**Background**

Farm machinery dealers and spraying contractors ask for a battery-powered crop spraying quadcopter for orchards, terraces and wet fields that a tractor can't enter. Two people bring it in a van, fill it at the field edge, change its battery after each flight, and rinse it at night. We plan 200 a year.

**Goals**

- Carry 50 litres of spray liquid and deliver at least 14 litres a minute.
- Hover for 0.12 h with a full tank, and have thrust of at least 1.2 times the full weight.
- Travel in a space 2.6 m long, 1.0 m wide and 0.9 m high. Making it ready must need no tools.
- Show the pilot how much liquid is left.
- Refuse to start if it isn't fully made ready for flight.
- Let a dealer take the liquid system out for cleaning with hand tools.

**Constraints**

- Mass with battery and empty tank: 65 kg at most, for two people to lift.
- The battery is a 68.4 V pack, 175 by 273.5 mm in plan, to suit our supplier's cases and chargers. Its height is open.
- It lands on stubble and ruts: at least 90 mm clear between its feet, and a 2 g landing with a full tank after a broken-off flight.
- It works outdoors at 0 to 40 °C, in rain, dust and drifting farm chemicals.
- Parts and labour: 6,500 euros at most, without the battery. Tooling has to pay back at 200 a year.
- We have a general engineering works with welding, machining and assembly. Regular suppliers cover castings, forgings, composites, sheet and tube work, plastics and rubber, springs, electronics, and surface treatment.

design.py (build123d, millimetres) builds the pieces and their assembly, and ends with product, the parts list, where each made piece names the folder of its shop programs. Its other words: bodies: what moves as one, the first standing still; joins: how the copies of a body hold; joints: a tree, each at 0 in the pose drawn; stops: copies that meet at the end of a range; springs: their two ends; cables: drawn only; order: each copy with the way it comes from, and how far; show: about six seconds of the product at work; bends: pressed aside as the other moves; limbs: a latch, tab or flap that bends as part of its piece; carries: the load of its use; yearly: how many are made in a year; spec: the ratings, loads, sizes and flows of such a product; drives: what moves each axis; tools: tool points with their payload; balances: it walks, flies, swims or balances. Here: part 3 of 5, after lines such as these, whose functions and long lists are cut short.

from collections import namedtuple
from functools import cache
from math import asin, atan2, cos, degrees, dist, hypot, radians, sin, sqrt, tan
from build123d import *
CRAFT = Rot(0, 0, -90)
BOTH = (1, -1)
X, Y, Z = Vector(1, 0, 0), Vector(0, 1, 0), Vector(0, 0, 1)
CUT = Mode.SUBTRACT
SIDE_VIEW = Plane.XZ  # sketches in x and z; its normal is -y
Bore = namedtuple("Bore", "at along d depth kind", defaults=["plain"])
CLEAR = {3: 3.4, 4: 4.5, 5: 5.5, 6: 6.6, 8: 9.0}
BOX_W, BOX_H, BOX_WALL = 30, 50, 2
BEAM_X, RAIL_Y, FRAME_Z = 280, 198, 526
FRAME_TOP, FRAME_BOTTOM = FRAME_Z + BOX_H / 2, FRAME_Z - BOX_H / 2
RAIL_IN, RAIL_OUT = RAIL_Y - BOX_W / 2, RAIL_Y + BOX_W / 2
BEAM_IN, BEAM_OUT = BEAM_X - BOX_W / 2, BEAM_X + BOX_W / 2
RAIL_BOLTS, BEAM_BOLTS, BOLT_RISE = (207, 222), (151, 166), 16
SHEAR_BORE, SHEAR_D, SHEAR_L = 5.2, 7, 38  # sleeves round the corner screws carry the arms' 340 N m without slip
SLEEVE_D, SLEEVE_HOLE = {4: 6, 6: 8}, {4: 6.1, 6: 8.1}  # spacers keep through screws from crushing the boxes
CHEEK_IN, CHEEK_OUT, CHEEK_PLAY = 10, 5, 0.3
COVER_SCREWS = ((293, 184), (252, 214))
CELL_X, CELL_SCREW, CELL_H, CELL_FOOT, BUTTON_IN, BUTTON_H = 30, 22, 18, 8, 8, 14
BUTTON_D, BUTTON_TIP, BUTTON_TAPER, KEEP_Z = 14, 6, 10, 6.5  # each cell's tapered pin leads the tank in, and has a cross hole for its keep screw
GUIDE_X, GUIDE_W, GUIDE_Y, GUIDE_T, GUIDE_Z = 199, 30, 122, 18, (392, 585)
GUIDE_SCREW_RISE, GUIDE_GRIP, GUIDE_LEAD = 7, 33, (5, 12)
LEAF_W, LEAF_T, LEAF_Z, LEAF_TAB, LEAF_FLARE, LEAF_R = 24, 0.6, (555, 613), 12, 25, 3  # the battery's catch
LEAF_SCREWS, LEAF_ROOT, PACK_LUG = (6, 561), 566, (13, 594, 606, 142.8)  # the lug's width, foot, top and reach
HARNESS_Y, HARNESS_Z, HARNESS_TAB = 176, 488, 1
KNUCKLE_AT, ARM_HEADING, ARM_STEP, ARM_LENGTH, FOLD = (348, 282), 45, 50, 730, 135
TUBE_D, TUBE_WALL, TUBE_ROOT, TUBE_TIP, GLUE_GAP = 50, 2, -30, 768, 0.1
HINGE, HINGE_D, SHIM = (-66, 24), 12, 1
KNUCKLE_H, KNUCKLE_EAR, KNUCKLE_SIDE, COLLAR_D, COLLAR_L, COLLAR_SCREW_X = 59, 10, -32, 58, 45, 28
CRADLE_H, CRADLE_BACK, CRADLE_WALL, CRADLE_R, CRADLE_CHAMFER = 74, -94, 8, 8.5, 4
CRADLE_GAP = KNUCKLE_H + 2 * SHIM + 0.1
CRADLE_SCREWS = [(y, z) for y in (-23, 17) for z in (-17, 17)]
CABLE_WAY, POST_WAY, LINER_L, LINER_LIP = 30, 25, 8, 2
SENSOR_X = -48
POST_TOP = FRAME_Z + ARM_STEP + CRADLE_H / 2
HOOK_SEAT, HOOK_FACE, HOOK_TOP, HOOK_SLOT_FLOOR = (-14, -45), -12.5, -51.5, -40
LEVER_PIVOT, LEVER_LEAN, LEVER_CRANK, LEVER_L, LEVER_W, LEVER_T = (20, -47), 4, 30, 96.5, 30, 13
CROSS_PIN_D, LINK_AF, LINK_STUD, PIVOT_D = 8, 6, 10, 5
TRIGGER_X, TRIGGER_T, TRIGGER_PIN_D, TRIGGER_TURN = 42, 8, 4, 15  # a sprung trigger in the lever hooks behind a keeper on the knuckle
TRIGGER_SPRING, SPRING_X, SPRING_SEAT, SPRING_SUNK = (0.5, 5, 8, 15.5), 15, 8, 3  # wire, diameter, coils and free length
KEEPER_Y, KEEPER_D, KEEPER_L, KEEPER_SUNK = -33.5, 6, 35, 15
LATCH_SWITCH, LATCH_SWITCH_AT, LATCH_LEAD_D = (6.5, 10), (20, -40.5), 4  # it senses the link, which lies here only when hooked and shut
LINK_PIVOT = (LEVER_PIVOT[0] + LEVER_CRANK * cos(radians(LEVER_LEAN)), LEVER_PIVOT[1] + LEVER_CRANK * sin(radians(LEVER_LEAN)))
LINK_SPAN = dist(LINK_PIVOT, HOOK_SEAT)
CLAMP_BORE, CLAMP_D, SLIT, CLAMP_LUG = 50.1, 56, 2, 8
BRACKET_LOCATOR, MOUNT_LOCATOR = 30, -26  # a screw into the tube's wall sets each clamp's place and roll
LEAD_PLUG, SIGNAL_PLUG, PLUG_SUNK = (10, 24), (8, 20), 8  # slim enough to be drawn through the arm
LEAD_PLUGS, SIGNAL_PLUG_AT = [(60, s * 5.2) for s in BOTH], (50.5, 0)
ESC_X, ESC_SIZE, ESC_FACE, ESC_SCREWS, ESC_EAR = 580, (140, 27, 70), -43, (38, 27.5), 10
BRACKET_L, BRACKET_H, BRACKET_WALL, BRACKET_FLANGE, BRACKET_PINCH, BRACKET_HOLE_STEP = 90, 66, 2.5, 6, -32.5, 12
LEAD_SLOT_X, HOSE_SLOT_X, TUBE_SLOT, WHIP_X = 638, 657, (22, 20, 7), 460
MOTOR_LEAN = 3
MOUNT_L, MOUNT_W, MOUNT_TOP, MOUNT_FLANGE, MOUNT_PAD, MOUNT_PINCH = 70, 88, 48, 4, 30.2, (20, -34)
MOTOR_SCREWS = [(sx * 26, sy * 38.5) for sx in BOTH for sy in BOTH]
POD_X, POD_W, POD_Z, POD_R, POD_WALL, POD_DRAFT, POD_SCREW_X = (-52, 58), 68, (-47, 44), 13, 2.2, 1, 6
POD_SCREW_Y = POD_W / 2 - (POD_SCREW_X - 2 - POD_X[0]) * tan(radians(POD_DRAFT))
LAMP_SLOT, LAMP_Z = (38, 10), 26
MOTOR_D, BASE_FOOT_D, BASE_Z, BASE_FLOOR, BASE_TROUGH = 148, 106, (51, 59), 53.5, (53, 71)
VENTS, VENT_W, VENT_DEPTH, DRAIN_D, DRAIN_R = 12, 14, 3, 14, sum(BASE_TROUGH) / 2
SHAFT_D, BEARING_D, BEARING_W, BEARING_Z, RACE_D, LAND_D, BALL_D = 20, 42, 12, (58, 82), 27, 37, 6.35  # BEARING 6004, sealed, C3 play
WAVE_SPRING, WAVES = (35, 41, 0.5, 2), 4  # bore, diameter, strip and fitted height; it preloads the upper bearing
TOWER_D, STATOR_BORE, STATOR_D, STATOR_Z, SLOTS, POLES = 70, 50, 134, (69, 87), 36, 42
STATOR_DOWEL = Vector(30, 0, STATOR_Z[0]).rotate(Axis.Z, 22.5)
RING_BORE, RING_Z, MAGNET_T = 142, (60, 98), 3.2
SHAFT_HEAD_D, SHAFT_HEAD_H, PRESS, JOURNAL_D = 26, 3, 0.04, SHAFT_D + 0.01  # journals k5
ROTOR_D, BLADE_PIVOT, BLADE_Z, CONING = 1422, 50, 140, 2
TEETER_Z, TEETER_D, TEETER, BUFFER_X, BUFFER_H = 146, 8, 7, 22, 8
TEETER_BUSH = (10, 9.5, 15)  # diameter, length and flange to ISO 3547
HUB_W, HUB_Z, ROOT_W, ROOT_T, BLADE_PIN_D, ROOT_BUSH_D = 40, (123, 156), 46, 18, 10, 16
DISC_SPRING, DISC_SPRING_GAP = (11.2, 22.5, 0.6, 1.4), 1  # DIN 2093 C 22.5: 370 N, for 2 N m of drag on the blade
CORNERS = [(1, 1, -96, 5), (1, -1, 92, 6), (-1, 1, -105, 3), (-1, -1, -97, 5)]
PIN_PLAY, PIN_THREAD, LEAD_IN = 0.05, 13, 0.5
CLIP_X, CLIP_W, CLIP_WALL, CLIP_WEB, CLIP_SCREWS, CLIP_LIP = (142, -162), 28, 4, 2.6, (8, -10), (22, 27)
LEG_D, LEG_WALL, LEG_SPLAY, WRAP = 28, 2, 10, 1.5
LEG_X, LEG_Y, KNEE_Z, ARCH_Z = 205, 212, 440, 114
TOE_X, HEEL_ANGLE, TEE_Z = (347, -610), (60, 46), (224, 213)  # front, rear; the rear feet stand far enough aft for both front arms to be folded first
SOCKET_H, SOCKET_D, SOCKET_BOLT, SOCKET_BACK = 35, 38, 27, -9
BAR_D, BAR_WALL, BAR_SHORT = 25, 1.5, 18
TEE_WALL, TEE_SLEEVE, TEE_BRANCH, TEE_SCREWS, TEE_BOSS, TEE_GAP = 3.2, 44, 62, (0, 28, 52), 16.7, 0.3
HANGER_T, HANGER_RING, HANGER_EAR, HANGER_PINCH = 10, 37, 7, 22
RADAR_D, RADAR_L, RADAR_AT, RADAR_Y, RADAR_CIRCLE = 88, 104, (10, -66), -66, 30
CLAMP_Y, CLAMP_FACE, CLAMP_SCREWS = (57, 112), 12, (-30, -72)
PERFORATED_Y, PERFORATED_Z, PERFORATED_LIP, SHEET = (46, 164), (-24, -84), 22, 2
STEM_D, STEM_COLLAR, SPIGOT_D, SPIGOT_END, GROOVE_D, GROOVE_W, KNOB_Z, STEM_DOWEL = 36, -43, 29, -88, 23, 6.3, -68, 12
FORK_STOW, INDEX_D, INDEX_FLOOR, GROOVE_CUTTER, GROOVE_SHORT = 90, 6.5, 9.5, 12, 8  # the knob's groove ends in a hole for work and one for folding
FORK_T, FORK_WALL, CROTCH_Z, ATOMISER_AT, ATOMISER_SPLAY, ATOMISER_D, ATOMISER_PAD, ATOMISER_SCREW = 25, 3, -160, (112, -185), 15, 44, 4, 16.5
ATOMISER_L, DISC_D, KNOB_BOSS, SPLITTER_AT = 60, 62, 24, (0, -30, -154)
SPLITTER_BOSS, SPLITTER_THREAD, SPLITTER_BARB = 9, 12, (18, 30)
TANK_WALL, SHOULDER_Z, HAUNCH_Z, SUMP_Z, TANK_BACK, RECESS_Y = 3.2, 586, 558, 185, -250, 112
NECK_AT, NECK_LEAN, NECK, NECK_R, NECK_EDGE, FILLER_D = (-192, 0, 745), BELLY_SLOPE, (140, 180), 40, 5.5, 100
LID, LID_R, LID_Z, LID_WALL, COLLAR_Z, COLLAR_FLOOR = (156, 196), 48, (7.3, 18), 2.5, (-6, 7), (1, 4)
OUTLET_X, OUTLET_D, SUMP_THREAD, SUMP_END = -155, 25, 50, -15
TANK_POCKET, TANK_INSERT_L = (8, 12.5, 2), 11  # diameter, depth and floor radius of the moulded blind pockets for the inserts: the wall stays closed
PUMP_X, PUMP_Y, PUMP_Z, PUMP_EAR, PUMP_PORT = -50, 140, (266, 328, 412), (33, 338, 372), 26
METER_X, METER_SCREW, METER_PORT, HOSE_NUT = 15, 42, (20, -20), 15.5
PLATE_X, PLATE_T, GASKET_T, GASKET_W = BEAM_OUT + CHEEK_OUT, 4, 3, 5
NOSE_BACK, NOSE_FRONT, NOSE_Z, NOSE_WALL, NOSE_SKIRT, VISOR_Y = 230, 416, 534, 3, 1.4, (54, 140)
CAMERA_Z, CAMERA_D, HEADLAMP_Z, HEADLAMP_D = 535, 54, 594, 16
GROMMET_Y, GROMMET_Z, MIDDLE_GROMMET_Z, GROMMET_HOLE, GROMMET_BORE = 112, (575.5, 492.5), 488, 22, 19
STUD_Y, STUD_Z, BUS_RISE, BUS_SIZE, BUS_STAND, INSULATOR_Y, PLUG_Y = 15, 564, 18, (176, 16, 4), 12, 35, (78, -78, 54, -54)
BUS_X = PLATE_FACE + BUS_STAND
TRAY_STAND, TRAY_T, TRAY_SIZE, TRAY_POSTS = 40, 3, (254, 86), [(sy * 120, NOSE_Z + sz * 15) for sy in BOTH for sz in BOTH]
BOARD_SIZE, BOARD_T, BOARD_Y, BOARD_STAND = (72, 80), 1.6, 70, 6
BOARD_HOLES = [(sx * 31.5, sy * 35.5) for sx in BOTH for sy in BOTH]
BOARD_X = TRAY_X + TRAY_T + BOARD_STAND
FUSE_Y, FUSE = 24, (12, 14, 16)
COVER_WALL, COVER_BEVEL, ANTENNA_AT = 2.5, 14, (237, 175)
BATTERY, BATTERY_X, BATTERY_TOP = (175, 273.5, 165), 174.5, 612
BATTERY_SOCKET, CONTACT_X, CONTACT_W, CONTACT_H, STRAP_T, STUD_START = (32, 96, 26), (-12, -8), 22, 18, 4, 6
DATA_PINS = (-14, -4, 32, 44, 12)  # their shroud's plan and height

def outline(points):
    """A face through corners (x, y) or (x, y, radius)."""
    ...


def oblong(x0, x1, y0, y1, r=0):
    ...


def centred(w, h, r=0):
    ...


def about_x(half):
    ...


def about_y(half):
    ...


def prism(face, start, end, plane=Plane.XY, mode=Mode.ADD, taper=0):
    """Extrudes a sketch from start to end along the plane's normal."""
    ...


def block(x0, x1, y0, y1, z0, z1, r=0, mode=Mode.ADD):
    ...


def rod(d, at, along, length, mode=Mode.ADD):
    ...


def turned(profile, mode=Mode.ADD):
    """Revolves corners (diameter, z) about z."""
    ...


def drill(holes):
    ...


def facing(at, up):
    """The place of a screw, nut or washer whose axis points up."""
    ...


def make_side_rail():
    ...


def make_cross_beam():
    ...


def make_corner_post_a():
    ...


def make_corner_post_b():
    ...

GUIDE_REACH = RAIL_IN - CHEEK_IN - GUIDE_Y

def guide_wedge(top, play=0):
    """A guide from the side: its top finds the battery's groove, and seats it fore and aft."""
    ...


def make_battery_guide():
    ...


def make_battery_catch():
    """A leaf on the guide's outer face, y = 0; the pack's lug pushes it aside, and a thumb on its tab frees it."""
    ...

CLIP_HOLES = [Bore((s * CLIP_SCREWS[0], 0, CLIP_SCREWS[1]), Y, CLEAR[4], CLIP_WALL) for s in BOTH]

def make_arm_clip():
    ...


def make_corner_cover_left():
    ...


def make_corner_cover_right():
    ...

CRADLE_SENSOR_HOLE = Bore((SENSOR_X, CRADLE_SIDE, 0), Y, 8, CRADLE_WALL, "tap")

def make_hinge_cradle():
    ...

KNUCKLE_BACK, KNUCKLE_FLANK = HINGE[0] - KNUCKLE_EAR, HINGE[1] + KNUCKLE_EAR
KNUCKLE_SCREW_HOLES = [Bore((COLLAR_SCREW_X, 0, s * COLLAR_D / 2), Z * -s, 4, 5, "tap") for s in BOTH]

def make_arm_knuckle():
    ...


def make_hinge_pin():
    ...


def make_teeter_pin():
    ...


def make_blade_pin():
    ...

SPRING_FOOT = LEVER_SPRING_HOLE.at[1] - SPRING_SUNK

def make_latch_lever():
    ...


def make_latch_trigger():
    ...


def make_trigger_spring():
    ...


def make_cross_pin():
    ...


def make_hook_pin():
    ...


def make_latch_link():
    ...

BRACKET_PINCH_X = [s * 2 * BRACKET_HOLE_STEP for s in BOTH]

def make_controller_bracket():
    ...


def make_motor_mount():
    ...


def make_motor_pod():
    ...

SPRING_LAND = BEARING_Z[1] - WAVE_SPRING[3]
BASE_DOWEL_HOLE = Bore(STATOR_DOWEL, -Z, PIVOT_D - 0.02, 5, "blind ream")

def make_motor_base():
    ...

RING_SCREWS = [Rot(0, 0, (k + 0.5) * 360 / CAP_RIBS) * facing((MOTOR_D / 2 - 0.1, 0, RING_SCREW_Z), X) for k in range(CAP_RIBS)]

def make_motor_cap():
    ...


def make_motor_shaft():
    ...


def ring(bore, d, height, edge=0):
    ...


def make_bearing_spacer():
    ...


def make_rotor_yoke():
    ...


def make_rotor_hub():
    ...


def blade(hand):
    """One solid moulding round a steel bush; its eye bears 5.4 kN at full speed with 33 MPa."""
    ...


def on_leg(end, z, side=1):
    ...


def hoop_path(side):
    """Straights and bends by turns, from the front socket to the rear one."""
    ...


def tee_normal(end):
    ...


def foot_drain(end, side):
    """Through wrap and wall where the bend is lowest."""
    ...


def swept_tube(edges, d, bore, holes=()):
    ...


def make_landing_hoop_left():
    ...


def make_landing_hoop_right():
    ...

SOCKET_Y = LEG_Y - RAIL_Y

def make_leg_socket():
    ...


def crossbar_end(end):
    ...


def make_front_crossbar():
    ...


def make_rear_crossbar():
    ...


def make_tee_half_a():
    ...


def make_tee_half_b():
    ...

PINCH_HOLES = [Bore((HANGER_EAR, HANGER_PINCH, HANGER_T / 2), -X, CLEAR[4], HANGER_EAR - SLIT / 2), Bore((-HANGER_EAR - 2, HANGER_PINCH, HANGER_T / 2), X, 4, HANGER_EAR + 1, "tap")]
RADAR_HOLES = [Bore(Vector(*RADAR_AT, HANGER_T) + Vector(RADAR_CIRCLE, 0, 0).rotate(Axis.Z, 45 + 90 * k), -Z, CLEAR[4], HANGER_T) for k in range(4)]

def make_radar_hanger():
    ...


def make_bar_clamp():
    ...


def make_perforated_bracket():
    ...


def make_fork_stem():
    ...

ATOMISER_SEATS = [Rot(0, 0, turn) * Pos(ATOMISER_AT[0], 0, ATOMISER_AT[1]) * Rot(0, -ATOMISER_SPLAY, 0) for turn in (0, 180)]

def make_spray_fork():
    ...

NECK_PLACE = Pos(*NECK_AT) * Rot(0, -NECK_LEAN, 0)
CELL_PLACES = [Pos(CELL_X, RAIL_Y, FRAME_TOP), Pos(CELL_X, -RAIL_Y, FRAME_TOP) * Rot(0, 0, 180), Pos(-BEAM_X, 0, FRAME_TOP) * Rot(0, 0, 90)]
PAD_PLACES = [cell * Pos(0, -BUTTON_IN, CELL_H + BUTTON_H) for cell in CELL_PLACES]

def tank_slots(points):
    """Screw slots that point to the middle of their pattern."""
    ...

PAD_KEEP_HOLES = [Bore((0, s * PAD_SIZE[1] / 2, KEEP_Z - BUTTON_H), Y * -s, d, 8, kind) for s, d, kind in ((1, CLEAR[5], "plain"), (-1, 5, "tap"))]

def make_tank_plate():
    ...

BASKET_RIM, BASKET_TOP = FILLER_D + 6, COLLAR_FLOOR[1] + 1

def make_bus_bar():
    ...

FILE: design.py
TRAY_TAPS = [Bore((s * BOARD_Y + x, y, TRAY_T), -Z, 3, TRAY_T, "tap") for s in BOTH for x, y in BOARD_HOLES]


def tray_section():
    with BuildSketch() as section:
        RectangleRounded(*TRAY_SIZE, 14)
        with Locations(*((y, z - NOSE_Z) for y, z in TRAY_POSTS)):
            Circle(CLEAR[4] / 2, mode=CUT)
        with Locations(*((s * BOARD_Y, 0) for s in BOTH)):
            RectangleRounded(48, 56, 8, mode=CUT)
    return section.sketch


def make_avionics_tray():
    with BuildPart() as tray:
        prism(tray_section(), 0, TRAY_T)
        drill(TRAY_TAPS)
    return tray.part


def bare_board():
    with BuildPart() as board:
        with BuildSketch():
            Rectangle(*BOARD_SIZE)
            with Locations(*BOARD_HOLES):
                Circle(1.6, mode=CUT)
        extrude(amount=BOARD_T)
    return board.part


def make_signal_board():
    return bare_board()


def make_spray_board():
    return bare_board()


# ---------------------------------------------------------------- standard parts

KEY = {3: 2.5, 4: 3, 5: 4, 6: 5, 8: 6}


def screw(d, length, head, key):
    with BuildPart() as part:
        turned([(0, -length), (d - 1, -length), (d, 0.5 - length), (d, 0), *head])
        with BuildSketch(Plane.XY.offset(head[-1][1])):
            RegularPolygon(key / 2, 6, major_radius=False)
        extrude(amount=-0.55 * head[-1][1], mode=CUT)
    return part.part


@cache
def cap_screw(d, length):
    """ISO 4762."""
    head = {3: 5.5, 4: 7, 5: 8.5, 6: 10}[d]
    return screw(d, length, [(head, 0), (head, 0.9 * d), (0.9 * head, d), (0, d)], KEY[d])


@cache
def button_screw(d, length):
    """ISO 7380."""
    head, high, key = {3: 5.7, 4: 7.6, 5: 9.5, 6: 10.5, 8: 14}[d], 0.55 * d, {3: 2, 4: 2.5, 5: 3, 6: 4, 8: 5}[d]
    return screw(d, length, [(head, 0), (head, 0.15 * high), (0.9 * head, 0.4 * high), (0.45 * head, high), (0, high)], key)


@cache
def countersunk_screw(d, length):
    """ISO 10642; its origin lies on the top of the head."""
    with BuildPart() as part:
        turned([(0, -length), (d - 1, -length), (d, 0.5 - length), (d, -0.62 * d), (2.24 * d, 0), (0, 0)])
        with BuildSketch():
            RegularPolygon(d / 3, 6, major_radius=False)
        extrude(amount=-0.4 * d, mode=CUT)
    return part.part


def hexagon(af, d, height, stud=0):
    """A nut, or with a stud a standoff."""
    with BuildPart() as part:
        with BuildSketch():
            RegularPolygon(af / 2, 6, major_radius=False)
        extrude(amount=height)
        rod(d, (0, 0, height), -Z, min(height - 0.5, 10) if stud else height, CUT)
        if stud:
            rod(d, (0, 0, 0), -Z, stud)
    return part.part


def make_lock_nut():
    """ISO 10511 M4."""
    with BuildPart() as nut:
        with BuildSketch():
            RegularPolygon(3.5, 6, major_radius=False)
        extrude(amount=3.2)
        turned([(0, 3.2), (6.6, 3.2), (5.6, 5), (0, 5)])
        rod(4, (0, 0, 0), Z, 5, CUT)
    return nut.part


def insert(d, length):
    with BuildPart() as part:
        turned([(d, 0), (d + 1, 0), (d + 1, -length), (d, -length)])
    return part.part


@cache
def dowel(d, length):
    """ISO 2338."""
    with BuildPart() as pin:
        rod(d, (0, 0, 0), Z, length)
        chamfer(pin.edges().filter_by(GeomType.CIRCLE), LEAD_IN)
    return pin.part


def disc(d, height):
    with BuildPart() as part:
        rod(d, (0, 0, 0), Z, height)
    return part.part


def round_part(profile):
    with BuildPart() as part:
        turned(profile)
    return part.part


def ball_track(play=0):
    return Solid.make_torus((RACE_D + BALL_D) / 2 - 0.5, BALL_D / 2 + play, Plane.XY.offset(BEARING_W / 2))


def make_inner_ring():
    with BuildPart() as race:
        add(ring(SHAFT_D, RACE_D, BEARING_W, 0.3))
        add(ball_track(0.02), mode=CUT)
    return race.part


def make_outer_ring():
    with BuildPart() as race:
        add([ring(RACE_D + 0.2, BEARING_D, BEARING_W, 0.3), ball_track()])
    return race.part


def make_tank_insert():
    """Drawn to the root of its barbed knurl, which is 8.5 across."""
    d = TANK_POCKET[0] + PRESS
    return round_part([(5, -TANK_INSERT_L), (d - 2 * LEAD_IN, -TANK_INSERT_L), (d, 1 - TANK_INSERT_L), (d, 0), (5, 0)])


def make_teeter_bush():
    """Its flange bears on z = 0."""
    d, length, flange = TEETER_BUSH
    return round_part([(TEETER_D, SHIM), (flange, SHIM), (flange, 0), (d + PRESS, 0), (d + PRESS, SHIM + LEAD_IN - length), (d - LEAD_IN, SHIM - length), (TEETER_D, SHIM - length)])


def make_disc_spring():
    """At its free height."""
    bore, d, thick, high = DISC_SPRING
    return round_part([(bore, 0), (d, high - thick), (d, high), (bore, thick)])


def make_wave_spring():
    bore, d, thick, high = WAVE_SPRING
    rise = high + 0.3 - thick
    half = radians(180 / WAVES)
    wave = about_y([(1.5, 0), (bore / 2 * sin(half) - 0.5, rise), (d / 2, rise)][::-1])
    with BuildPart() as sector:
        prism(outline([*wave, *((x, z + thick) for x, z in wave[::-1])]), -d, d, SIDE_VIEW)
        prism(outline([(0, 0), (d * tan(half), d), (-d * tan(half), d)]), 0, 2 * high, mode=Mode.INTERSECT)
    with BuildPart() as spring:
        with PolarLocations(0, WAVES):
            add(sector.part)
        add(ring(bore, d, 2 * high), mode=Mode.INTERSECT)
    return spring.part


def liner(hole):
    """A bush with a round lip, for leads to slide over; the lip bears on z = 0."""
    return round_part([(hole, 0), (hole + 4, 0), (hole + 4, LINER_LIP, 0.8), (hole - 3, LINER_LIP, 2.5), (hole - 3, -LINER_L, 1), (hole, -LINER_L)])


def grommet(bore, hole, wall):
    return round_part([(bore, -2), (hole + 3, -2), (hole + 3, 0), (hole, 0), (hole, wall), (hole + 3, wall), (hole + 3, wall + 2), (bore, wall + 2)])


def tube_patch(bore, d, lip):
    """A patch of tube wall, larger than the slot by lip."""
    with BuildPart() as patch:
        rod(d, (-TUBE_D, 0, 0), X, 2 * TUBE_D)
        rod(bore, (-TUBE_D, 0, 0), X, 2 * TUBE_D, CUT)
        prism(centred(TUBE_SLOT[0] + 2 * lip, TUBE_SLOT[1] + 2 * lip, TUBE_SLOT[2] + lip), 0, -TUBE_D, mode=Mode.INTERSECT)
    return patch.part


def make_slot_grommet():
    bore = TUBE_D - 2 * TUBE_WALL
    with BuildPart() as lining:
        add([tube_patch(bore - 3, bore, 1.5), tube_patch(bore, TUBE_D, 0), tube_patch(TUBE_D, TUBE_D + 3, 1.5)])
        add(tube_patch(bore - 6, TUBE_D + 6, -1), mode=CUT)
    return lining.part


def make_harness_clamp():
    """Its origin lies on the rail's underside, at its screw."""
    y, z = HARNESS_Y - RAIL_Y, HARNESS_Z - FRAME_BOTTOM
    with BuildPart() as clamp:
        rod(25, (-6, y, z), X, 12)
        block(-6, 6, y, 6, -HARNESS_TAB, 0)
        drill([Bore((-6, y, z), X, 22, 12), Bore((0, 0, 0), -Z, CLEAR[4], HARNESS_TAB)])
    return clamp.part


# ---------------------------------------------------------------- bought units

def arm_tube(hand, rear=False):
    with BuildPart() as tube:
        rod(TUBE_D, (TUBE_ROOT, 0, 0), X, TUBE_TIP - TUBE_ROOT)
        chamfer(tube.edges().filter_by(GeomType.CIRCLE), LEAD_IN)
        rod(TUBE_D - 2 * TUBE_WALL, (TUBE_ROOT, 0, 0), X, TUBE_TIP - TUBE_ROOT, CUT)
        prism(Pos(LEAD_SLOT_X, 0) * centred(*TUBE_SLOT), 0, hand * TUBE_D, SIDE_VIEW, CUT)
        across = Y.rotate(Axis.X, hand * MOTOR_LEAN)
        drill([Bore((COLLAR_SCREW_X, 0, -TUBE_D), Z, 4.2, 2 * TUBE_D), Bore(X * (ARM_LENGTH + POD_SCREW_X) - across * TUBE_D, across, 6, 2 * TUBE_D),
               Bore(X * (ARM_LENGTH + MOUNT_LOCATOR), across, 4.2, TUBE_D), Bore(X * (ESC_X + hand * BRACKET_LOCATOR), -Z, 4.2, TUBE_D), Bore(X * LATCH_SWITCH_AT[0], Y * -hand, LATCH_LEAD_D + 1, TUBE_D)])
        if rear:
            prism(Pos(HOSE_SLOT_X, 0) * centred(*TUBE_SLOT), 0, -TUBE_D, mode=CUT)
            drill([Bore((WHIP_X, 0, 0), -Z, 6.1, TUBE_D)])
    return tube.part


def make_stator():
    low, high = STATOR_Z
    with BuildPart() as stator:
        with BuildSketch(Plane.XY.offset(low)):
            Circle(51)
            with PolarLocations(38, 8):
                Circle(9, mode=CUT)
            with PolarLocations(57, SLOTS):
                Rectangle(16, 4)
            with PolarLocations(STATOR_D / 2 - 1.3, SLOTS):
                Rectangle(2.2, 9)
            Circle(STATOR_BORE / 2, mode=CUT)
        extrude(amount=high - low)
        with Locations((0, 0, (low + high) / 2)), PolarLocations(58, SLOTS):
            Box(12, 8, high - low + 11)
        drill([Bore(STATOR_DOWEL, Z, PIVOT_D + 0.1, high - low)])
    return stator.part


def make_magnet_ring():
    with BuildPart() as rotor:
        turned([(RING_BORE, RING_Z[0]), (MOTOR_D, RING_Z[0]), (MOTOR_D, RING_Z[1]), (RING_BORE, RING_Z[1])])
        with Locations((0, 0, sum(STATOR_Z) / 2)), PolarLocations((RING_BORE - MAGNET_T) / 2, POLES):
            Box(MAGNET_T + 0.4, 8, STATOR_Z[1] - STATOR_Z[0] + 2)
        countersink = round_part([(0, -4), (3.2, -4), (3.2, -1.76), (7.72, 0.5), (0, 0.5)])
        add([countersink.moved(place) for place in RING_SCREWS], mode=CUT)
    return rotor.part


def make_speed_controller():
    """Its back lies on y = 0, with fins outward, a lamp window inboard and its sockets behind."""
    half, thick, rise = ESC_SIZE[0] / 2, ESC_SIZE[1], ESC_SIZE[2] / 2
    with BuildPart() as case:
        prism(outline(about_x([(-half, rise - 11), (10 - half, rise), (half - 10, rise), (half, rise - 11)])), 0, thick, SIDE_VIEW)
        with Locations(*((x, -thick, 0) for x in (*range(-52, -22, 7), *range(4, 54, 7)))):
            Box(4, 12, 2 * rise, mode=CUT)
        prism(oblong(2 - half, 11 - half, -22, 22, 2), thick, thick + 1.5, SIDE_VIEW)
        drill([Bore((sx * ESC_SCREWS[0], -thick, sz * ESC_SCREWS[1]), Y, d, depth) for sx in BOTH for sz in BOTH for d, depth in ((8.4, thick - ESC_EAR), (CLEAR[4], thick))])
        drill([Bore((x, 0, z), -Y, d, PLUG_SUNK) for (d, _), places in ((LEAD_PLUG, LEAD_PLUGS), (SIGNAL_PLUG, [SIGNAL_PLUG_AT])) for x, z in places])
    return case.part


def make_position_lamp():
    w, h = LAMP_SLOT
    with BuildPart() as lamp:
        prism(centred(w + 4, h + 4, 6), -POD_WALL - 7, -POD_WALL, Plane.YZ)
        prism(centred(w - 0.4, h - 0.4, 4.4), -POD_WALL, 0.4, Plane.YZ)
    return lamp.part

def make_arm_switch():
    return round_part([(0, 0.2 - CRADLE_WALL), (8, 0.2 - CRADLE_WALL), (8, 0), (12, 0), (12, 3), (0, 3)])


def make_whip_antenna():
    return round_part([(0, -96), (6, -96, 2), (9, -30), (9, 0), (6, 0), (6, 4), (0, 4)])


def make_satellite_antenna():
    return round_part([(0, -9), (12, -9), (12, 0), (46, 0), (42, 6), (42, 36), (33, 41), (33, 84, 3), (0, 84)])


KNOB_STUD = 22


def make_fork_knob():
    with BuildPart() as knob:
        turned([(0, -KNOB_STUD), (5, -KNOB_STUD), (6, 0.5 - KNOB_STUD), (6, 0), (11, 0), (11, 7), (26, 9), (26, 16, 2), (0, 16)])
        with Locations((0, 0, 12)), PolarLocations(15, 6):
            Cylinder(4.5, 12, mode=CUT)
    return knob.part


SPLITTER_PORT, ATOMISER_PORT = (18, 0, -16), (-27, 0, -36)


def make_hose_splitter():
    root, tip = SPLITTER_BARB
    with BuildPart() as splitter:
        turned([(0, -17), (16, -17), (16, -6), (SPLITTER_THREAD, -6), (SPLITTER_THREAD, root), (7, root), (7, tip - 5), (8, tip - 4), (6.5, tip), (0, tip)])
        for s in BOTH:
            way = Vector(s * SPLITTER_PORT[0], 0, SPLITTER_PORT[2] + 11)
            rod(7.5, (0, 0, -11), way, way.length)
            rod(12, way - Z * 11, -way, 7)
        for s in BOTH:
            rod(4.5, (0, 0, -11), (s * SPLITTER_PORT[0], 0, SPLITTER_PORT[2] + 11), 25, CUT)
        rod(5.5, (0, 0, -14), Z, tip + 14, CUT)
    return splitter.part


def make_hose_nut():
    """Its cone squeezes the 10 x 7 hose's wall to 1 mm on the barb."""
    root, tip = SPLITTER_BARB
    with BuildPart() as nut:
        with BuildSketch(Plane.XY.offset(root - 6)):
            RegularPolygon(7.5, 6, major_radius=False)
        extrude(amount=tip - root + 6)
        turned([(0, root - 6), (SPLITTER_THREAD, root - 6), (SPLITTER_THREAD, root + 3), (10, tip - 4), (10, tip), (0, tip)], CUT)
    return nut.part


def make_atomiser():
    with BuildPart() as body:
        turned([(0, 0), (ATOMISER_D, 0), (ATOMISER_D, -15), (40, -17), (40, -52), (DISC_D - 6, -57), (DISC_D - 6, -ATOMISER_L), (6.1, -ATOMISER_L), (6.1, -44), (25, -44), (25, -16), (0, -16)])
        rod(8, ATOMISER_PORT, -Z, 15)
        rod(12, ATOMISER_PORT, -Z, 7)
        rod(9, (ATOMISER_PORT[0] - 5, 0, -49), X, 14)
        drill([*(Bore((0, s * ATOMISER_SCREW, 0), -Z, 3, 8) for s in BOTH), Bore(ATOMISER_PORT, -Z, 4, 14), Bore((ATOMISER_PORT[0], 0, -49), X, 3.6, 18), Bore((-10, 0, -47), -Z, 4, 14)])
    return body.part


def make_atomiser_disc():
    top = -ATOMISER_L - 2
    with BuildPart() as rotor:
        turned([(0, -17), (24, -17), (24, -43.9), (6, -43.9), (6, top), (DISC_D, top), (DISC_D, top - 3), (24, top - 6), (10, top - 6), (10, top - 9), (0, top - 9)])
        with Locations((0, 0, top)), PolarLocations(23, 18):
            Box(14, 1.2, 2.4)
    return rotor.part


def make_pump():
    low, waist, top = PUMP_Z
    back = RECESS_Y - PUMP_Y
    with BuildPart() as pump:
        block(-38, 38, -25, 25, low, waist, 9)
        turned([(0, waist), (50, waist), (50, waist + 34), (46, waist + 36), (46, top, 3), (0, top)])
        block(-41, 41, back, back + 4, waist - 8, PUMP_EAR[1] + 8)
        block(-41, 41, back, back + 4, PUMP_EAR[2] - 7, PUMP_EAR[2] + 7)
        block(-10, 10, back, back + 8, waist, PUMP_EAR[2] + 6)
        for s in BOTH:
            rod(HOSE_NUT, (s * PUMP_PORT, 0, low), -Z, 12)
        turned([(0, waist - 26), (32, waist - 26), (32, waist - 10), (8.1, waist - 10), (8.1, waist + 10), (27, waist + 10), (27, top - 14), (0, top - 14)], CUT)
        prism(tank_slots([(s * PUMP_EAR[0], z) for s in BOTH for z in PUMP_EAR[1:]]), -back, -back - 4, SIDE_VIEW, CUT)
        drill([*(Bore((s * PUMP_PORT, 0, low - 12), Z, 8, 32) for s in BOTH), Bore((-PUMP_PORT, 0, low + 14), X, 7.6, 2 * PUMP_PORT),
               Bore((0, 0, waist - 18), -Y, 3, 26)])
    return pump.part


def make_pump_rotor():
    _, waist, top = PUMP_Z
    with BuildPart() as rotor:
        turned([(0, waist - 24), (8, waist - 24), (8, waist + 10.1), (26, waist + 10.1), (26, top - 14.2), (0, top - 14.2)])
        rod(24, (2, 0, waist - 23), Z, 10)
    return rotor.part


def make_flow_meter():
    with BuildPart() as meter:
        block(-26, 26, -35, 35, -38, 0, 6)
        block(-9, 9, -METER_SCREW - 8, METER_SCREW + 8, -4, 0, 5)
        for s in BOTH:
            rod(HOSE_NUT, (-40, s * METER_PORT[0], METER_PORT[1]), X, 80)
        prism(tank_slots([(0, s * METER_SCREW) for s in BOTH]), 0, -4, mode=CUT)
        drill([Bore((-40, s * METER_PORT[0], METER_PORT[1]), X, 8, 80) for s in BOTH])
    return meter.part


OUTLET_PORT, OUTLET_FACE, OUTLET_COLLAR = (42, -32), SUMP_END - 2, SUMP_END - 5


def make_sump_boss():
    return round_part([(21, TANK_WALL), (OUTLET_D, TANK_WALL), (OUTLET_D, 0), (62, 0), (62, -3), (SUMP_THREAD, -3), (SUMP_THREAD, SUMP_END), (21, SUMP_END)])


def make_sump_strainer():
    """It stands on the outlet and comes out with it, from below."""
    with BuildPart() as strainer:
        turned([(17, OUTLET_FACE), (29, OUTLET_FACE), (29, SUMP_END), (20, SUMP_END), (20, 36), (0, 36), (0, 34), (17, 34)])
        with Locations((0, 0, 17)), PolarLocations(9, 10):
            Box(4, 3, 28, mode=CUT)
    return strainer.part


def make_tank_outlet():
    reach, z = OUTLET_PORT
    with BuildPart() as outlet:
        turned([(24, OUTLET_FACE), (47, OUTLET_FACE), (47, OUTLET_COLLAR), (40, OUTLET_COLLAR), (40, -23.5), (56, -23.5), (56, -40), (36, -52), (0, -52), (0, -40), (24, -40)])
        rod(HOSE_NUT, (0, -reach, z), Y, 2 * reach)
        drill([Bore((0, -reach, z), Y, 8, 2 * reach), Bore((0, 0, 0), -Z, 24, 40)])
    return outlet.part


def make_union_nut():
    """It draws the outlet up with its ports held across the aircraft."""
    with BuildPart() as nut:
        turned([(SUMP_THREAD, -5), (62, -5), (62, OUTLET_COLLAR - 3), (40.5, OUTLET_COLLAR - 3), (40.5, OUTLET_COLLAR), (SUMP_THREAD, OUTLET_COLLAR)])
        with PolarLocations(32.5, 12):
            Cylinder(3, 60, mode=CUT)
    return nut.part


def make_filler_strainer():
    with BuildPart() as basket:
        turned([(BASKET_RIM, COLLAR_FLOOR[1]), (BASKET_RIM, BASKET_TOP), (FILLER_D - 3, BASKET_TOP), (FILLER_D - 17, -59), (0, -59), (0, -60), (FILLER_D - 15, -60), (FILLER_D - 1, COLLAR_FLOOR[1])])
        with Locations((0, 0, -60)), PolarLocations(25, 6):
            Cylinder(10, 4, mode=CUT)  # windows for the mesh
    return basket.part


def make_breather():
    return round_part([(0, -5), (11, -5), (13, -2.6), (13, -2), (12, -2), (12, 0), (18, 0), (17, 2), (0, 2)])


def make_load_cell():
    with BuildPart() as cell:
        block(-28, 28, -BOX_W / 2, BOX_W / 2, 0, CELL_FOOT, 4)
        block(-17, 17, -20, 17, CELL_FOOT, CELL_H, 4)
        for s in BOTH:
            block(s * 10, s * 13, -16, 12, CELL_FOOT, CELL_H, 1.4, CUT)  # slots beside the measuring beam
        add(round_part([(0, 0), (BUTTON_D, 0), (BUTTON_D, BUTTON_H - BUTTON_TAPER), (BUTTON_TIP, BUTTON_H), (0, BUTTON_H)]).moved(Pos(0, -BUTTON_IN, CELL_H)))
        drill([*(Bore((s * CELL_SCREW, 0, 0), Z, CLEAR[4], CELL_FOOT) for s in BOTH), Bore((0, 0, CELL_H + KEEP_Z), -Y, 6.5, 2 * BUTTON_IN)])
    return cell.part


def make_radar():
    with BuildPart() as radar:
        turned([(0, 0), (RADAR_D, 0), (RADAR_D, 12), (RADAR_D - 3, 12), (RADAR_D - 4, RADAR_L, 8), (0, RADAR_L)])
        with PolarLocations(RADAR_CIRCLE, 4, 45):
            Cylinder(2, 16, mode=CUT)
    return radar.part


def make_camera():
    with BuildPart() as camera:
        turned([(0, -28), (44, -28), (44, -NOSE_WALL - 3), (62, -NOSE_WALL - 3), (62, -NOSE_WALL), (CAMERA_D, -NOSE_WALL), (CAMERA_D, 1), (0, 1)])
        with BuildSketch(SIDE_VIEW):
            with BuildLine():
                RadiusArc((0, 12), (23, 1), 30)
                Polyline((23, 1), (0, 1), (0, 12))
            make_face()
        revolve(axis=Axis.Z)
    return camera.part


def make_headlamp():
    return round_part([(0, -14), (22, -14), (22, -NOSE_WALL), (HEADLAMP_D, -NOSE_WALL), (HEADLAMP_D, 0.5), (0, 0.5)])


def cased(w, h, t):
    with BuildPart() as case:
        prism(centred(w, h, 4), 0, t)
    return case.part


def converter(case, span):
    long, wide, high = case
    with BuildPart() as module:
        prism(centred(2 * span + 10, wide, 3), 0, 3)
        prism(centred(long, wide, 3), 3, high)
        drill([Bore((s * span, 0, 0), Z, CLEAR[4], 3) for s in BOTH])
    return module.part


def make_terminal_fuse():
    with BuildPart() as fuse:
        prism(centred(*FUSE[:2], 2), 0, FUSE[2])
        drill([Bore((0, 0, FUSE[2]), -Z, d, depth) for d, depth in ((9, FUSE[2] - 3), (CLEAR[4], FUSE[2]))])
    return fuse.part


PLUG = (20, 52, 22)


def make_motor_plug():
    with BuildPart() as plug:
        prism(centred(*PLUG[:2], 7), 0, PLUG[2])
        drill([Bore((0, s * BUS_RISE, PLUG[2]), -Z, d, depth) for s in BOTH for d, depth in ((9, PLUG[2] - 3), (CLEAR[4], PLUG[2]))])
    return plug.part


STUD_END = Vector(BUS_X - BEAM_X, 0, STUD_Z - FRAME_TOP)


def make_battery_contact():
    """A blade for the battery, and a stud that reaches through the back plate to its bus bar."""
    with BuildPart() as contact:
        block(*CONTACT_X, -CONTACT_W / 2, CONTACT_W / 2, STUD_END.Z - 7, BATTERY_SOCKET[2] + CONTACT_H)
        chamfer(contact.edges().group_by(Axis.Z)[-1], 1.2)
        block(CONTACT_X[1], STUD_START, -STRAP_T / 2, STRAP_T / 2, STUD_END.Z - 5.5, STUD_END.Z + 5.5)
        rod(12, STUD_END, -X, STUD_END.X - STUD_START)
        drill([Bore(STUD_END, -X, 6, 12)])
    return contact.part


def make_battery_socket():
    long, wide, high = BATTERY_SOCKET
    with BuildPart() as socket:
        prism(centred(long, wide, 5), 0, high)
        prism(oblong(*DATA_PINS[:4], 2), high, high + DATA_PINS[4], taper=4)
        add([make_battery_contact().moved(Pos(0, s * STUD_Y, 0)) for s in BOTH], mode=CUT)
        drill([Bore((0, s * CELL_SCREW, high), -Z, d, depth) for s in BOTH for d, depth in ((7.6, high - CELL_FOOT), (CLEAR[4], high))])
    return socket.part


def make_battery():
    """Its origin lies on the top, over the middle of the frame."""
    back, front, half, high = BATTERY_X - BATTERY[0] / 2, BATTERY_X + BATTERY[0] / 2, BATTERY[1] / 2, BATTERY[2]
    plug = FRAME_TOP + BATTERY_SOCKET[2] + 0.5 - BATTERY_TOP
    with BuildPart() as pack:
        block(back, front, -half, half, -high, 0, 14)
        chamfer(pack.edges().group_by(Axis.Z)[-1], 6)
        block(front - 20, BEAM_OUT, -50, 50, plug, -1, 8)
        for s in BOTH:
            block(BEAM_X + CONTACT_X[0], BEAM_X + CONTACT_X[1], s * STUD_Y - CONTACT_W / 2 - 0.5, s * STUD_Y + CONTACT_W / 2 + 0.5, plug, plug + CONTACT_H + 2, mode=CUT)
            prism(Pos(GUIDE_X, 0) * guide_wedge(GUIDE_Z[1] - BATTERY_TOP, 0.4), s * (GUIDE_Y - 0.4), s * half, SIDE_VIEW, CUT)
        prism(Pos(BEAM_X, 0) * oblong(*DATA_PINS[:4], 2), plug, plug + DATA_PINS[4] + 1, mode=CUT)
        wide, foot, top, reach = PACK_LUG
        prism(Pos(0, -BATTERY_TOP) * outline([(half, foot), (reach, top - 2), (reach, top), (half, top)]), GUIDE_X - wide / 2, GUIDE_X + wide / 2, Plane.YZ)
        with Locations(*((x, y, -high / 2 - 40) for x in (back, front) for y in range(-108, 109, 18))):
            Box(4, 8, high, mode=CUT)
        block(BATTERY_X - 45, BATTERY_X + 45, -65, 65, -24, 0, 10, CUT)
        block(BATTERY_X - 12, BATTERY_X + 12, -66, 66, -6, 0)
        rod(16, (back + 24, 0, 0), -Z, 1.5, CUT)
    return pack.part


def foot_wrap(end, side):
    path = hoop_path(side)
    return swept_tube([path[3].trim(0.36, 0.95) if end == 0 else path[-4].trim(0.05, 0.62)], LEG_D + 2 * WRAP, LEG_D, [foot_drain(end, side)])


# ---------------------------------------------------------------- places

Arm = namedtuple("Arm", "fore side hand root hinge bracket motor rotor hub blades")


def arm_places(fore, side, angle, teeter):
    hand = fore * side
    root = CRAFT * Pos(fore * KNUCKLE_AT[0], side * KNUCKLE_AT[1], FRAME_Z + fore * ARM_STEP) * Rot(0, 0, side * (90 - fore * (90 - ARM_HEADING)))
    motor = root * Pos(ARM_LENGTH, 0, 0) * Rot(hand * MOTOR_LEAN, 0, 0)
    rotor = motor * Rot(0, 0, angle)
    hub = rotor * Pos(0, 0, TEETER_Z) * Rot(0, -teeter, 0) * Pos(0, 0, -TEETER_Z)
    flip = 90 - 90 * hand
    return Arm(fore, side, hand, root, root * Rot(flip, 0, 0), root * Pos(ESC_X, 0, 0) * Rot(0, 0, flip), motor, rotor, hub, [hub * Rot(0, 0, t) * Pos(BLADE_PIVOT, 0, BLADE_Z) for t in (0, 180)])


ARMS = [arm_places(*corner) for corner in CORNERS]
HINGES = [a.root * Pos(HINGE[0], a.hand * HINGE[1], 0) for a in ARMS]
TEETERS = [a.rotor * facing((0, 0, TEETER_Z), -Y) for a in ARMS]
BLADES = [place for a in ARMS for place in a.blades]
FORKS = [a.root * Pos(ESC_X, 0, 0) for a in ARMS[2:]]
ATOMISERS = [fork * seat for fork in FORKS for seat in ATOMISER_SEATS]
LINK_PLACE = Pos(*HOOK_SEAT) * Rot(0, 0, degrees(atan2(LINK_PIVOT[1] - HOOK_SEAT[1], LINK_PIVOT[0] - HOOK_SEAT[0])))
LEVERS = [a.hinge * Pos(*LEVER_PIVOT) * Rot(0, 0, LEVER_LEAN) for a in ARMS]
TRIGGERS = [place * Pos(TRIGGER_X, 0, 0) for place in LEVERS]
KNOBS = [place * facing((0, INDEX_FLOOR + KNOB_STUD, KNOB_Z), Y) for place in FORKS]
POSTS = [CRAFT * Pos(a.fore * BEAM_X, a.side * RAIL_Y, FRAME_Z) * Rot(0, 90 - 90 * a.fore, 0) for a in ARMS]
RAIL_SEATS = [CRAFT * facing((a.fore * x, a.side * (RAIL_OUT + CHEEK_OUT), FRAME_Z + s * BOLT_RISE), Y * a.side) for a in ARMS for x in RAIL_BOLTS for s in BOTH]
BEAM_SEATS = [CRAFT * facing((a.fore * PLATE_X, a.side * y, FRAME_Z + s * BOLT_RISE), X * a.fore) for a in ARMS for y in BEAM_BOLTS for s in BOTH]
SOCKETS = [CRAFT * Pos(a.fore * LEG_X, a.side * RAIL_Y, FRAME_BOTTOM) * Rot(0, 0, 90 - 90 * a.side) for a in ARMS]
CLIPS = [CRAFT * Pos(CLIP_X[a.fore > 0], a.side * RAIL_OUT, FRAME_Z) * Rot(0, 0, 90 - 90 * a.side) * Rot(0, 90 - 90 * a.fore, 0) for a in ARMS]
CELLS = [CRAFT * place for place in CELL_PLACES]
KEEPS = [CRAFT * place * facing(PAD_KEEP_HOLES[0].at, Y) for place in PAD_PLACES]
PUMPS = [CRAFT * Pos(PUMP_X, s * PUMP_Y, 0) * Rot(0, 0, 90 - 90 * s) for s in BOTH]
GUIDES = [CRAFT * Pos(GUIDE_X, s * GUIDE_Y, FRAME_Z) * Rot(0, 0, 90 - 90 * s) for s in BOTH]
LEAF = CRAFT * Pos(GUIDE_X, GUIDE_Y + GUIDE_T, 0)
BARS = [CRAFT * Plane((on_leg(end, z).X, 0, z), x_dir=-Y, z_dir=tee_normal(end)).location for end, z in enumerate(TEE_Z)]
TEES = [bar * Rot(0, turn, 0) * Pos(-crossbar_end(end) - BAR_SHORT, 0, 0) for end, bar in enumerate(BARS) for turn in (0, 180)]
FRONT_BAR = CRAFT * Pos(on_leg(0, TEE_Z[0]).X, 0, TEE_Z[0])
HANGERS = [FRONT_BAR * Pos(0, y + HANGER_T / 2, 0) * SIDE_VIEW.location for y in (RADAR_Y, *CLAMP_Y)]
FILLER, SUMP, SOCKET_SEAT = CRAFT * NECK_PLACE, CRAFT * Pos(OUTLET_X, 0, SUMP_Z), CRAFT * Pos(BEAM_X, 0, FRAME_TOP)
DECK_SEATS = [*CELLS, SOCKET_SEAT * Rot(0, 0, 90)]
DECK_NUTS, HARNESS_NUTS = [place * Pos(s * CELL_SCREW, 0, -BOX_H) for place in DECK_SEATS for s in BOTH], (1, 2)
ANTENNAS = [CRAFT * Pos(ANTENNA_AT[0], s * ANTENNA_AT[1], POST_TOP + COVER_WALL) for s in BOTH]


def in_nose(x, y=0, z=0):
    """A place whose z points forward."""
    return CRAFT * Pos(x, y, z) * Plane.YZ.location


BOARDS = [in_nose(BOARD_X, s * BOARD_Y, NOSE_Z) for s in BOTH]
CONTROLLER, DAMPER_T, RADIO = (54, 72, 17), 4, (50, 36, 10)

if __name__ == "__main__":
    rail, beam, post_a, post_b, guide, clip = make_side_rail(), make_cross_beam(), make_corner_post_a(), make_corner_post_b(), make_battery_guide(), make_arm_clip()
    cradle, knuckle, hinge_pin, lever, cross_pin, link = make_hinge_cradle(), make_arm_knuckle(), make_hinge_pin(), make_latch_lever(), make_cross_pin(), make_latch_link()
    bracket, mount, pod, base, cap, shaft, spacer = make_controller_bracket(), make_motor_mount(), make_motor_pod(), make_motor_base(), make_motor_cap(), make_motor_shaft(), make_bearing_spacer()
    yoke, hub, teeter_pin, blade_pin, stem, fork = make_rotor_yoke(), make_rotor_hub(), make_teeter_pin(), make_blade_pin(), make_fork_stem(), make_spray_fork()
    hook_pin, trigger, trigger_spring, link_nut, latch_switch = make_hook_pin(), make_latch_trigger(), make_trigger_spring(), hexagon(8, 5, 2.7), disc(*LATCH_SWITCH)
    blade_ccw, blade_cw, blade_bush, disc_spring, teeter_bush = blade(1), blade(-1), ring(BLADE_PIN_D + 0.05, ROOT_BUSH_D, ROOT_T), make_disc_spring(), make_teeter_bush()
    wave_spring, cradle_liner, knuckle_liner, lead_plug, signal_plug, fuse = make_wave_spring(), liner(POST_WAY), liner(CABLE_WAY), disc(*LEAD_PLUG), disc(*SIGNAL_PLUG), make_terminal_fuse()
    leg_socket, tee_a, tee_b, bar_clamp, tank_plate, bus_bar = make_leg_socket(), make_tee_half_a(), make_tee_half_b(), make_bar_clamp(), make_tank_plate(), make_bus_bar()
    stator, magnet_ring, controller, lamp, switch = make_stator(), make_magnet_ring(), make_speed_controller(), make_position_lamp(), make_arm_switch()
    whip, antenna, knob, splitter, atomiser, atomiser_disc = make_whip_antenna(), make_satellite_antenna(), make_fork_knob(), make_hose_splitter(), make_atomiser(), make_atomiser_disc()
    pump, pump_rotor, load_cell, motor_plug, contact, tank_insert = make_pump(), make_pump_rotor(), make_load_cell(), make_motor_plug(), make_battery_contact(), make_tank_insert()
    nose_grommet, motor_grommet = grommet(GROMMET_BORE, GROMMET_HOLE, PLATE_T), grommet(DRAIN_D - 2.5, DRAIN_D, BASE_FLOOR - BASE_Z[0])
    stud_grommet, slot_grommet, harness_clamp = grommet(12, GROMMET_HOLE, PLATE_T), make_slot_grommet(), make_harness_clamp()
    shear_sleeve, splitter_nut, hose_nut = ring(SHEAR_BORE, SHEAR_D + PRESS, SHEAR_L), hexagon(15, SPLITTER_THREAD, 4), make_hose_nut()
    lock_nut, magnet, buffer, nose_insert, knob_insert = make_lock_nut(), disc(6, 3), disc(10, BUFFER_H), insert(5, 8), insert(6, 8)
    inner_ring, outer_ring = make_inner_ring(), make_outer_ring()
    hinge_shim, blade_shim = ring(HINGE_D + 0.2, 19, SHIM), ring(BLADE_PIN_D + 0.2, 36, SHIM)
    washer_5, washer_6, washer_8 = ring(5.3, 15, 1.2), ring(6.4, 18, 1.6), ring(8.4, 24, 2)
    clip_spacer, deck_spacer, socket_spacer = (ring(d + 0.3, SLEEVE_D[d], across - BOX_WALL) for d, across in ((4, BOX_W), (4, BOX_H), (6, BOX_H)))
    insulator, tray_post, board_post, antenna_nut = hexagon(12, 4, BUS_STAND, 4), hexagon(7, 4, TRAY_STAND, 4), hexagon(5.5, 3, BOARD_STAND, 4), hexagon(14, 12, 4)
    assembly = Compound(children=[
        *[CRAFT * Pos(0, s * RAIL_Y, FRAME_Z) * rail for s in BOTH],  # Side rail
        *[CRAFT * Pos(s * BEAM_X, 0, FRAME_Z) * beam for s in BOTH],  # Cross beam
        *[place * post_a for place in POSTS[0::2]],  # Corner post A
        *[place * post_b for place in POSTS[1::2]],  # Corner post B
        *[place * Pos(0, 0, -SHEAR_L - CHEEK_PLAY) * shear_sleeve for place in RAIL_SEATS],  # Rail sleeve
        *[place * Pos(0, 0, -SHEAR_L - CHEEK_PLAY) * shear_sleeve for place in BEAM_SEATS],  # Beam sleeve
        *[place * cap_screw(5, 45) for place in RAIL_SEATS],  # Rail screw
        *[place * Pos(0, 0, PLATE_T) * cap_screw(5, 50) for place in BEAM_SEATS[:8]],  # Front beam screw
        *[place * cap_screw(5, 45) for place in BEAM_SEATS[8:]],  # Rear beam screw
        *[place * facing(Vector(h.at) - Y * BOX_WALL * (a.side < 0), -Y) * clip_spacer for a, place in zip(ARMS, CLIPS) for h in CLIP_HOLES],  # Clip spacer
        *[place * clip for place in CLIPS],  # Arm clip
        *[place * facing(Vector(h.at) + Y * CLIP_WALL, Y) * cap_screw(4, 40) for place in CLIPS for h in CLIP_HOLES],  # Clip screw
        *[place * facing(Vector(h.at) - Y * BOX_W, -Y) * lock_nut for place in CLIPS for h in CLIP_HOLES],  # Clip nut
        *[place * facing((s * CELL_SCREW, 0, 0), -Z) * deck_spacer for place in DECK_SEATS for s in BOTH],  # Deck spacer
        *[place * load_cell for place in CELLS],  # Load cell
        SOCKET_SEAT * make_battery_socket(),  # Battery socket-1
        *[SOCKET_SEAT * Pos(0, s * STUD_Y, 0) * contact for s in BOTH],  # Battery contact
        *[place * Pos(s * CELL_SCREW, 0, CELL_FOOT) * cap_screw(4, 65) for place in DECK_SEATS for s in BOTH],  # Deck screw
        *[DECK_NUTS[k] * harness_clamp for k in HARNESS_NUTS],  # Harness clamp
        *[place * facing((0, 0, -HARNESS_TAB * (k in HARNESS_NUTS)), -Z) * lock_nut for k, place in enumerate(DECK_NUTS)],  # Deck nut
        *[place * guide for place in GUIDES],  # Battery guide
        *[place * facing((0, GUIDE_REACH - GUIDE_GRIP, s * GUIDE_SCREW_RISE), -Y) * cap_screw(5, 40) for place in GUIDES for s in BOTH],  # Guide screw, thread lock
        LEAF * make_battery_catch(),  # Battery catch-1
        *[LEAF * facing((s * LEAF_SCREWS[0], LEAF_T, LEAF_SCREWS[1]), Y) * button_screw(4, 10) for s in BOTH],  # Catch screw
        CRAFT * Pos(0, 0, BATTERY_TOP) * make_battery(),  # Battery-1
        POSTS[0] * make_corner_cover_left(),  # Corner cover left-1
        POSTS[1] * make_corner_cover_right(),  # Corner cover right-1
        *[CRAFT * Pos(x, s * y, POST_TOP + COVER_WALL) * button_screw(4, 10) for s in BOTH for x, y in COVER_SCREWS],  # Cover screw
        *[place * antenna for place in ANTENNAS],  # Satellite antenna
        *[place * Pos(0, 0, -COVER_WALL - 4) * Rot(0, 0, 30) * antenna_nut for place in ANTENNAS],  # Antenna nut

        *[place * Pos(s * SOCKET_BOLT, 0, 0) * socket_spacer for place in SOCKETS for s in BOTH],  # Socket spacer
        *[place * leg_socket for place in SOCKETS],  # Leg socket
        *[place * Pos(s * SOCKET_BOLT, 0, BOX_H) * cap_screw(6, 65) for place in SOCKETS for s in BOTH],  # Socket screw
        CRAFT * make_landing_hoop_left(),  # Landing hoop left-1
        CRAFT * make_landing_hoop_right(),  # Landing hoop right-1
        *[place * facing((0, SOCKET_Y + SOCKET_D / 2, -SOCKET_H / 2), Y) * cap_screw(5, 40) for place in SOCKETS],  # Leg screw
        CRAFT * foot_wrap(0, 1),  # Foot wrap front left-1
        CRAFT * foot_wrap(0, -1),  # Foot wrap front right-1
        CRAFT * foot_wrap(1, 1),  # Foot wrap rear left-1
        CRAFT * foot_wrap(1, -1),  # Foot wrap rear right-1
        BARS[0] * make_front_crossbar(),  # Front crossbar-1
        BARS[1] * make_rear_crossbar(),  # Rear crossbar-1
        *[place * tee_a for place in TEES],  # Tee half A
        *[place * Rot(180, 0, 0) * tee_b for place in TEES],  # Tee half B
        *[place * Pos(x, 0, TEE_BOSS) * cap_screw(4, 40) for place in TEES for x in TEE_SCREWS],  # Tee screw
        *[place * facing((x, 0, -TEE_BOSS), -Z) * lock_nut for place in TEES for x in TEE_SCREWS],  # Tee nut
        HANGERS[0] * make_radar_hanger(),  # Radar hanger-1
        *[place * bar_clamp for place in HANGERS[1:]],  # Bar clamp
        *[place * facing(PINCH_HOLES[0].at, X) * cap_screw(4, 16) for place in HANGERS],  # Hanger screw
        HANGERS[0] * Pos(*RADAR_AT) * Rot(180, 0, 0) * make_radar(),  # Radar-1
        *[HANGERS[0] * Pos(h.at) * button_screw(4, 16) for h in RADAR_HOLES],  # Radar screw
        FRONT_BAR * Pos(CLAMP_FACE, 0, 0) * make_perforated_bracket(),  # Perforated bracket-1
        *[FRONT_BAR * facing((CLAMP_FACE + SHEET, y, z), X) * button_screw(4, 10) for y in CLAMP_Y for z in CLAMP_SCREWS],  # Bracket screw

        *[a.hinge * cradle for a in ARMS],  # Hinge cradle
        *[a.hinge * facing((CRADLE_BACK + CRADLE_WALL, y, z), X) * cap_screw(6, 20) for a in ARMS for y, z in CRADLE_SCREWS],  # Cradle screw
        *[a.hinge * facing(CRADLE_SENSOR_HOLE.at, -Y) * switch for a in ARMS],  # Arm switch
        *[a.hinge * facing((CRADLE_BACK + CRADLE_WALL, 0, 0), X) * cradle_liner for a in ARMS],  # Cradle liner
        *[a.hinge * knuckle for a in ARMS],  # Arm knuckle
        *[a.hinge * facing((KNUCKLE_BACK, 0, 0), -X) * knuckle_liner for a in ARMS],  # Knuckle liner
        *[a.hinge * facing((COLLAR_L - KEEPER_SUNK, KEEPER_Y, 0), X) * dowel(KEEPER_D, KEEPER_L) for a in ARMS],  # Keeper pin
        *[a.hinge * facing(LATCH_SWITCH_AT, Y) * latch_switch for a in ARMS],  # Latch switch
        *[a.hinge * facing((SENSOR_X, KNUCKLE_SIDE + 0.2, 0), Y) * magnet for a in ARMS],  # Switch magnet
        *[place * Pos(0, 0, z) * hinge_shim for place in HINGES for z in (CRADLE_GAP / 2 - SHIM, -CRADLE_GAP / 2)],  # Hinge washer
        *[place * Pos(0, 0, CRADLE_H / 2) * hinge_pin for place in HINGES],  # Hinge pin
        *[place * facing((0, 0, -CRADLE_H / 2), -Z) * washer_6 for place in HINGES],  # Hinge end washer
        *[place * facing((0, 0, -CRADLE_H / 2 - 1.6), -Z) * button_screw(6, 12) for place in HINGES],  # Hinge screw, thread lock
        ARMS[0].root * arm_tube(ARMS[0].hand),  # Front left arm tube-1
        ARMS[1].root * arm_tube(ARMS[1].hand),  # Front right arm tube-1
        ARMS[2].root * arm_tube(ARMS[2].hand, rear=True),  # Rear left arm tube-1
        ARMS[3].root * arm_tube(ARMS[3].hand, rear=True),  # Rear right arm tube-1
        *[a.root * facing(h.at, -h.along) * button_screw(4, 6) for a in ARMS for h in KNUCKLE_SCREW_HOLES],  # Collar screw
        *[place * lever for place in LEVERS],  # Latch lever
        *[place * Pos(0, 0, -TRIGGER_T / 2) * trigger for place in TRIGGERS],  # Latch trigger
        *[place * Pos(0, 0, -LEVER_W / 2) * dowel(TRIGGER_PIN_D, LEVER_W) for place in TRIGGERS],  # Trigger pin
        *[place * facing((SPRING_X, SPRING_FOOT, 0), Y) * trigger_spring for place in TRIGGERS],  # Trigger spring
        *[a.hinge * facing((*LEVER_PIVOT, s * LEVER_W / 2), Z * -s) * dowel(PIVOT_D, 10) for a in ARMS for s in BOTH],  # Lever dowel
        *[a.hinge * LINK_PLACE * Pos(LINK_SPAN, 0, 0) * cross_pin for a in ARMS],  # Cross pin
        *[a.hinge * LINK_PLACE * hook_pin for a in ARMS],  # Hook pin
        *[a.hinge * LINK_PLACE * facing((LINK_SPAN / 2, 0, 0), X) * link for a in ARMS],  # Latch link

        *[a.hinge * LINK_PLACE * Pos(-CROSS_PIN_D / 2, 0, 0) * Rot(0, -90, 0) * link_nut for a in ARMS],  # Link nut

        *[a.bracket * bracket for a in ARMS],  # Controller bracket
        *[a.bracket * Pos(x, BRACKET_PINCH, CLAMP_LUG) * cap_screw(4, 16) for a in ARMS for x in BRACKET_PINCH_X],  # Bracket clamp screw
        *[a.bracket * facing((BRACKET_LOCATOR, 0, -BRACKET_H / 2), -Z) * button_screw(4, 10) for a in ARMS],  # Bracket locating screw
        *[a.hinge * Pos(LEAD_SLOT_X, 0, 0) * Rot(-90, 0, 0) * slot_grommet for a in ARMS],  # Lead grommet
        *[a.root * Pos(HOSE_SLOT_X, 0, 0) * slot_grommet for a in ARMS[2:]],  # Hose grommet
        *[a.hinge * Pos(ESC_X, ESC_FACE, 0) * controller for a in ARMS],  # Speed controller
        *[a.hinge * facing((ESC_X + x, ESC_FACE - PLUG_SUNK, z), Y) * lead_plug for a in ARMS for x, z in LEAD_PLUGS],  # Lead plug
        *[a.hinge * facing((ESC_X + SIGNAL_PLUG_AT[0], ESC_FACE - PLUG_SUNK, SIGNAL_PLUG_AT[1]), Y) * signal_plug for a in ARMS],  # Signal plug
        *[a.bracket * facing((sx * ESC_SCREWS[0], ESC_FACE - ESC_EAR, sz * ESC_SCREWS[1]), -Y) * cap_screw(4, 16) for a in ARMS for sx in BOTH for sz in BOTH],  # Controller screw
        *[a.motor * mount for a in ARMS],  # Motor mount
        *[a.motor * facing((s * MOUNT_PINCH[0], CLAMP_LUG, MOUNT_PINCH[1]), Y) * cap_screw(5, 16) for a in ARMS for s in BOTH],  # Mount clamp screw
        *[a.motor * facing((MOUNT_LOCATOR, MOUNT_PAD, 0), Y) * button_screw(4, 8) for a in ARMS],  # Mount locating screw
        *[a.motor * pod for a in ARMS],  # Motor pod
        *[a.motor * facing((POD_SCREW_X, s * POD_SCREW_Y, 0), Y * s) * button_screw(4, 10) for a in ARMS for s in BOTH],  # Pod screw
        *[a.motor * Pos(POD_X[1], 0, LAMP_Z) * lamp for a in ARMS],  # Position lamp
        *[a.motor * base for a in ARMS],  # Motor base
        *[a.motor * facing((x, y, MOUNT_TOP - MOUNT_FLANGE), -Z) * cap_screw(5, 16) for a in ARMS for x, y in MOTOR_SCREWS],  # Motor screw, thread lock
        *[a.motor * Pos(0, -a.hand * DRAIN_R, BASE_Z[0]) * motor_grommet for a in ARMS],  # Motor grommet
        *[a.motor * stator for a in ARMS],  # Motor stator
        *[a.motor * Pos(STATOR_DOWEL - Z * BASE_DOWEL_HOLE.depth) * dowel(PIVOT_D, 10) for a in ARMS],  # Stator dowel
        *[a.motor * Pos(0, 0, SPRING_LAND) * wave_spring for a in ARMS],  # Wave washer
        *[a.motor * Pos(0, 0, z) * outer_ring for a in ARMS for z in BEARING_Z],  # Bearing outer ring
        *[a.rotor * Pos(0, 0, z) * inner_ring for a in ARMS for z in BEARING_Z],  # Bearing inner ring
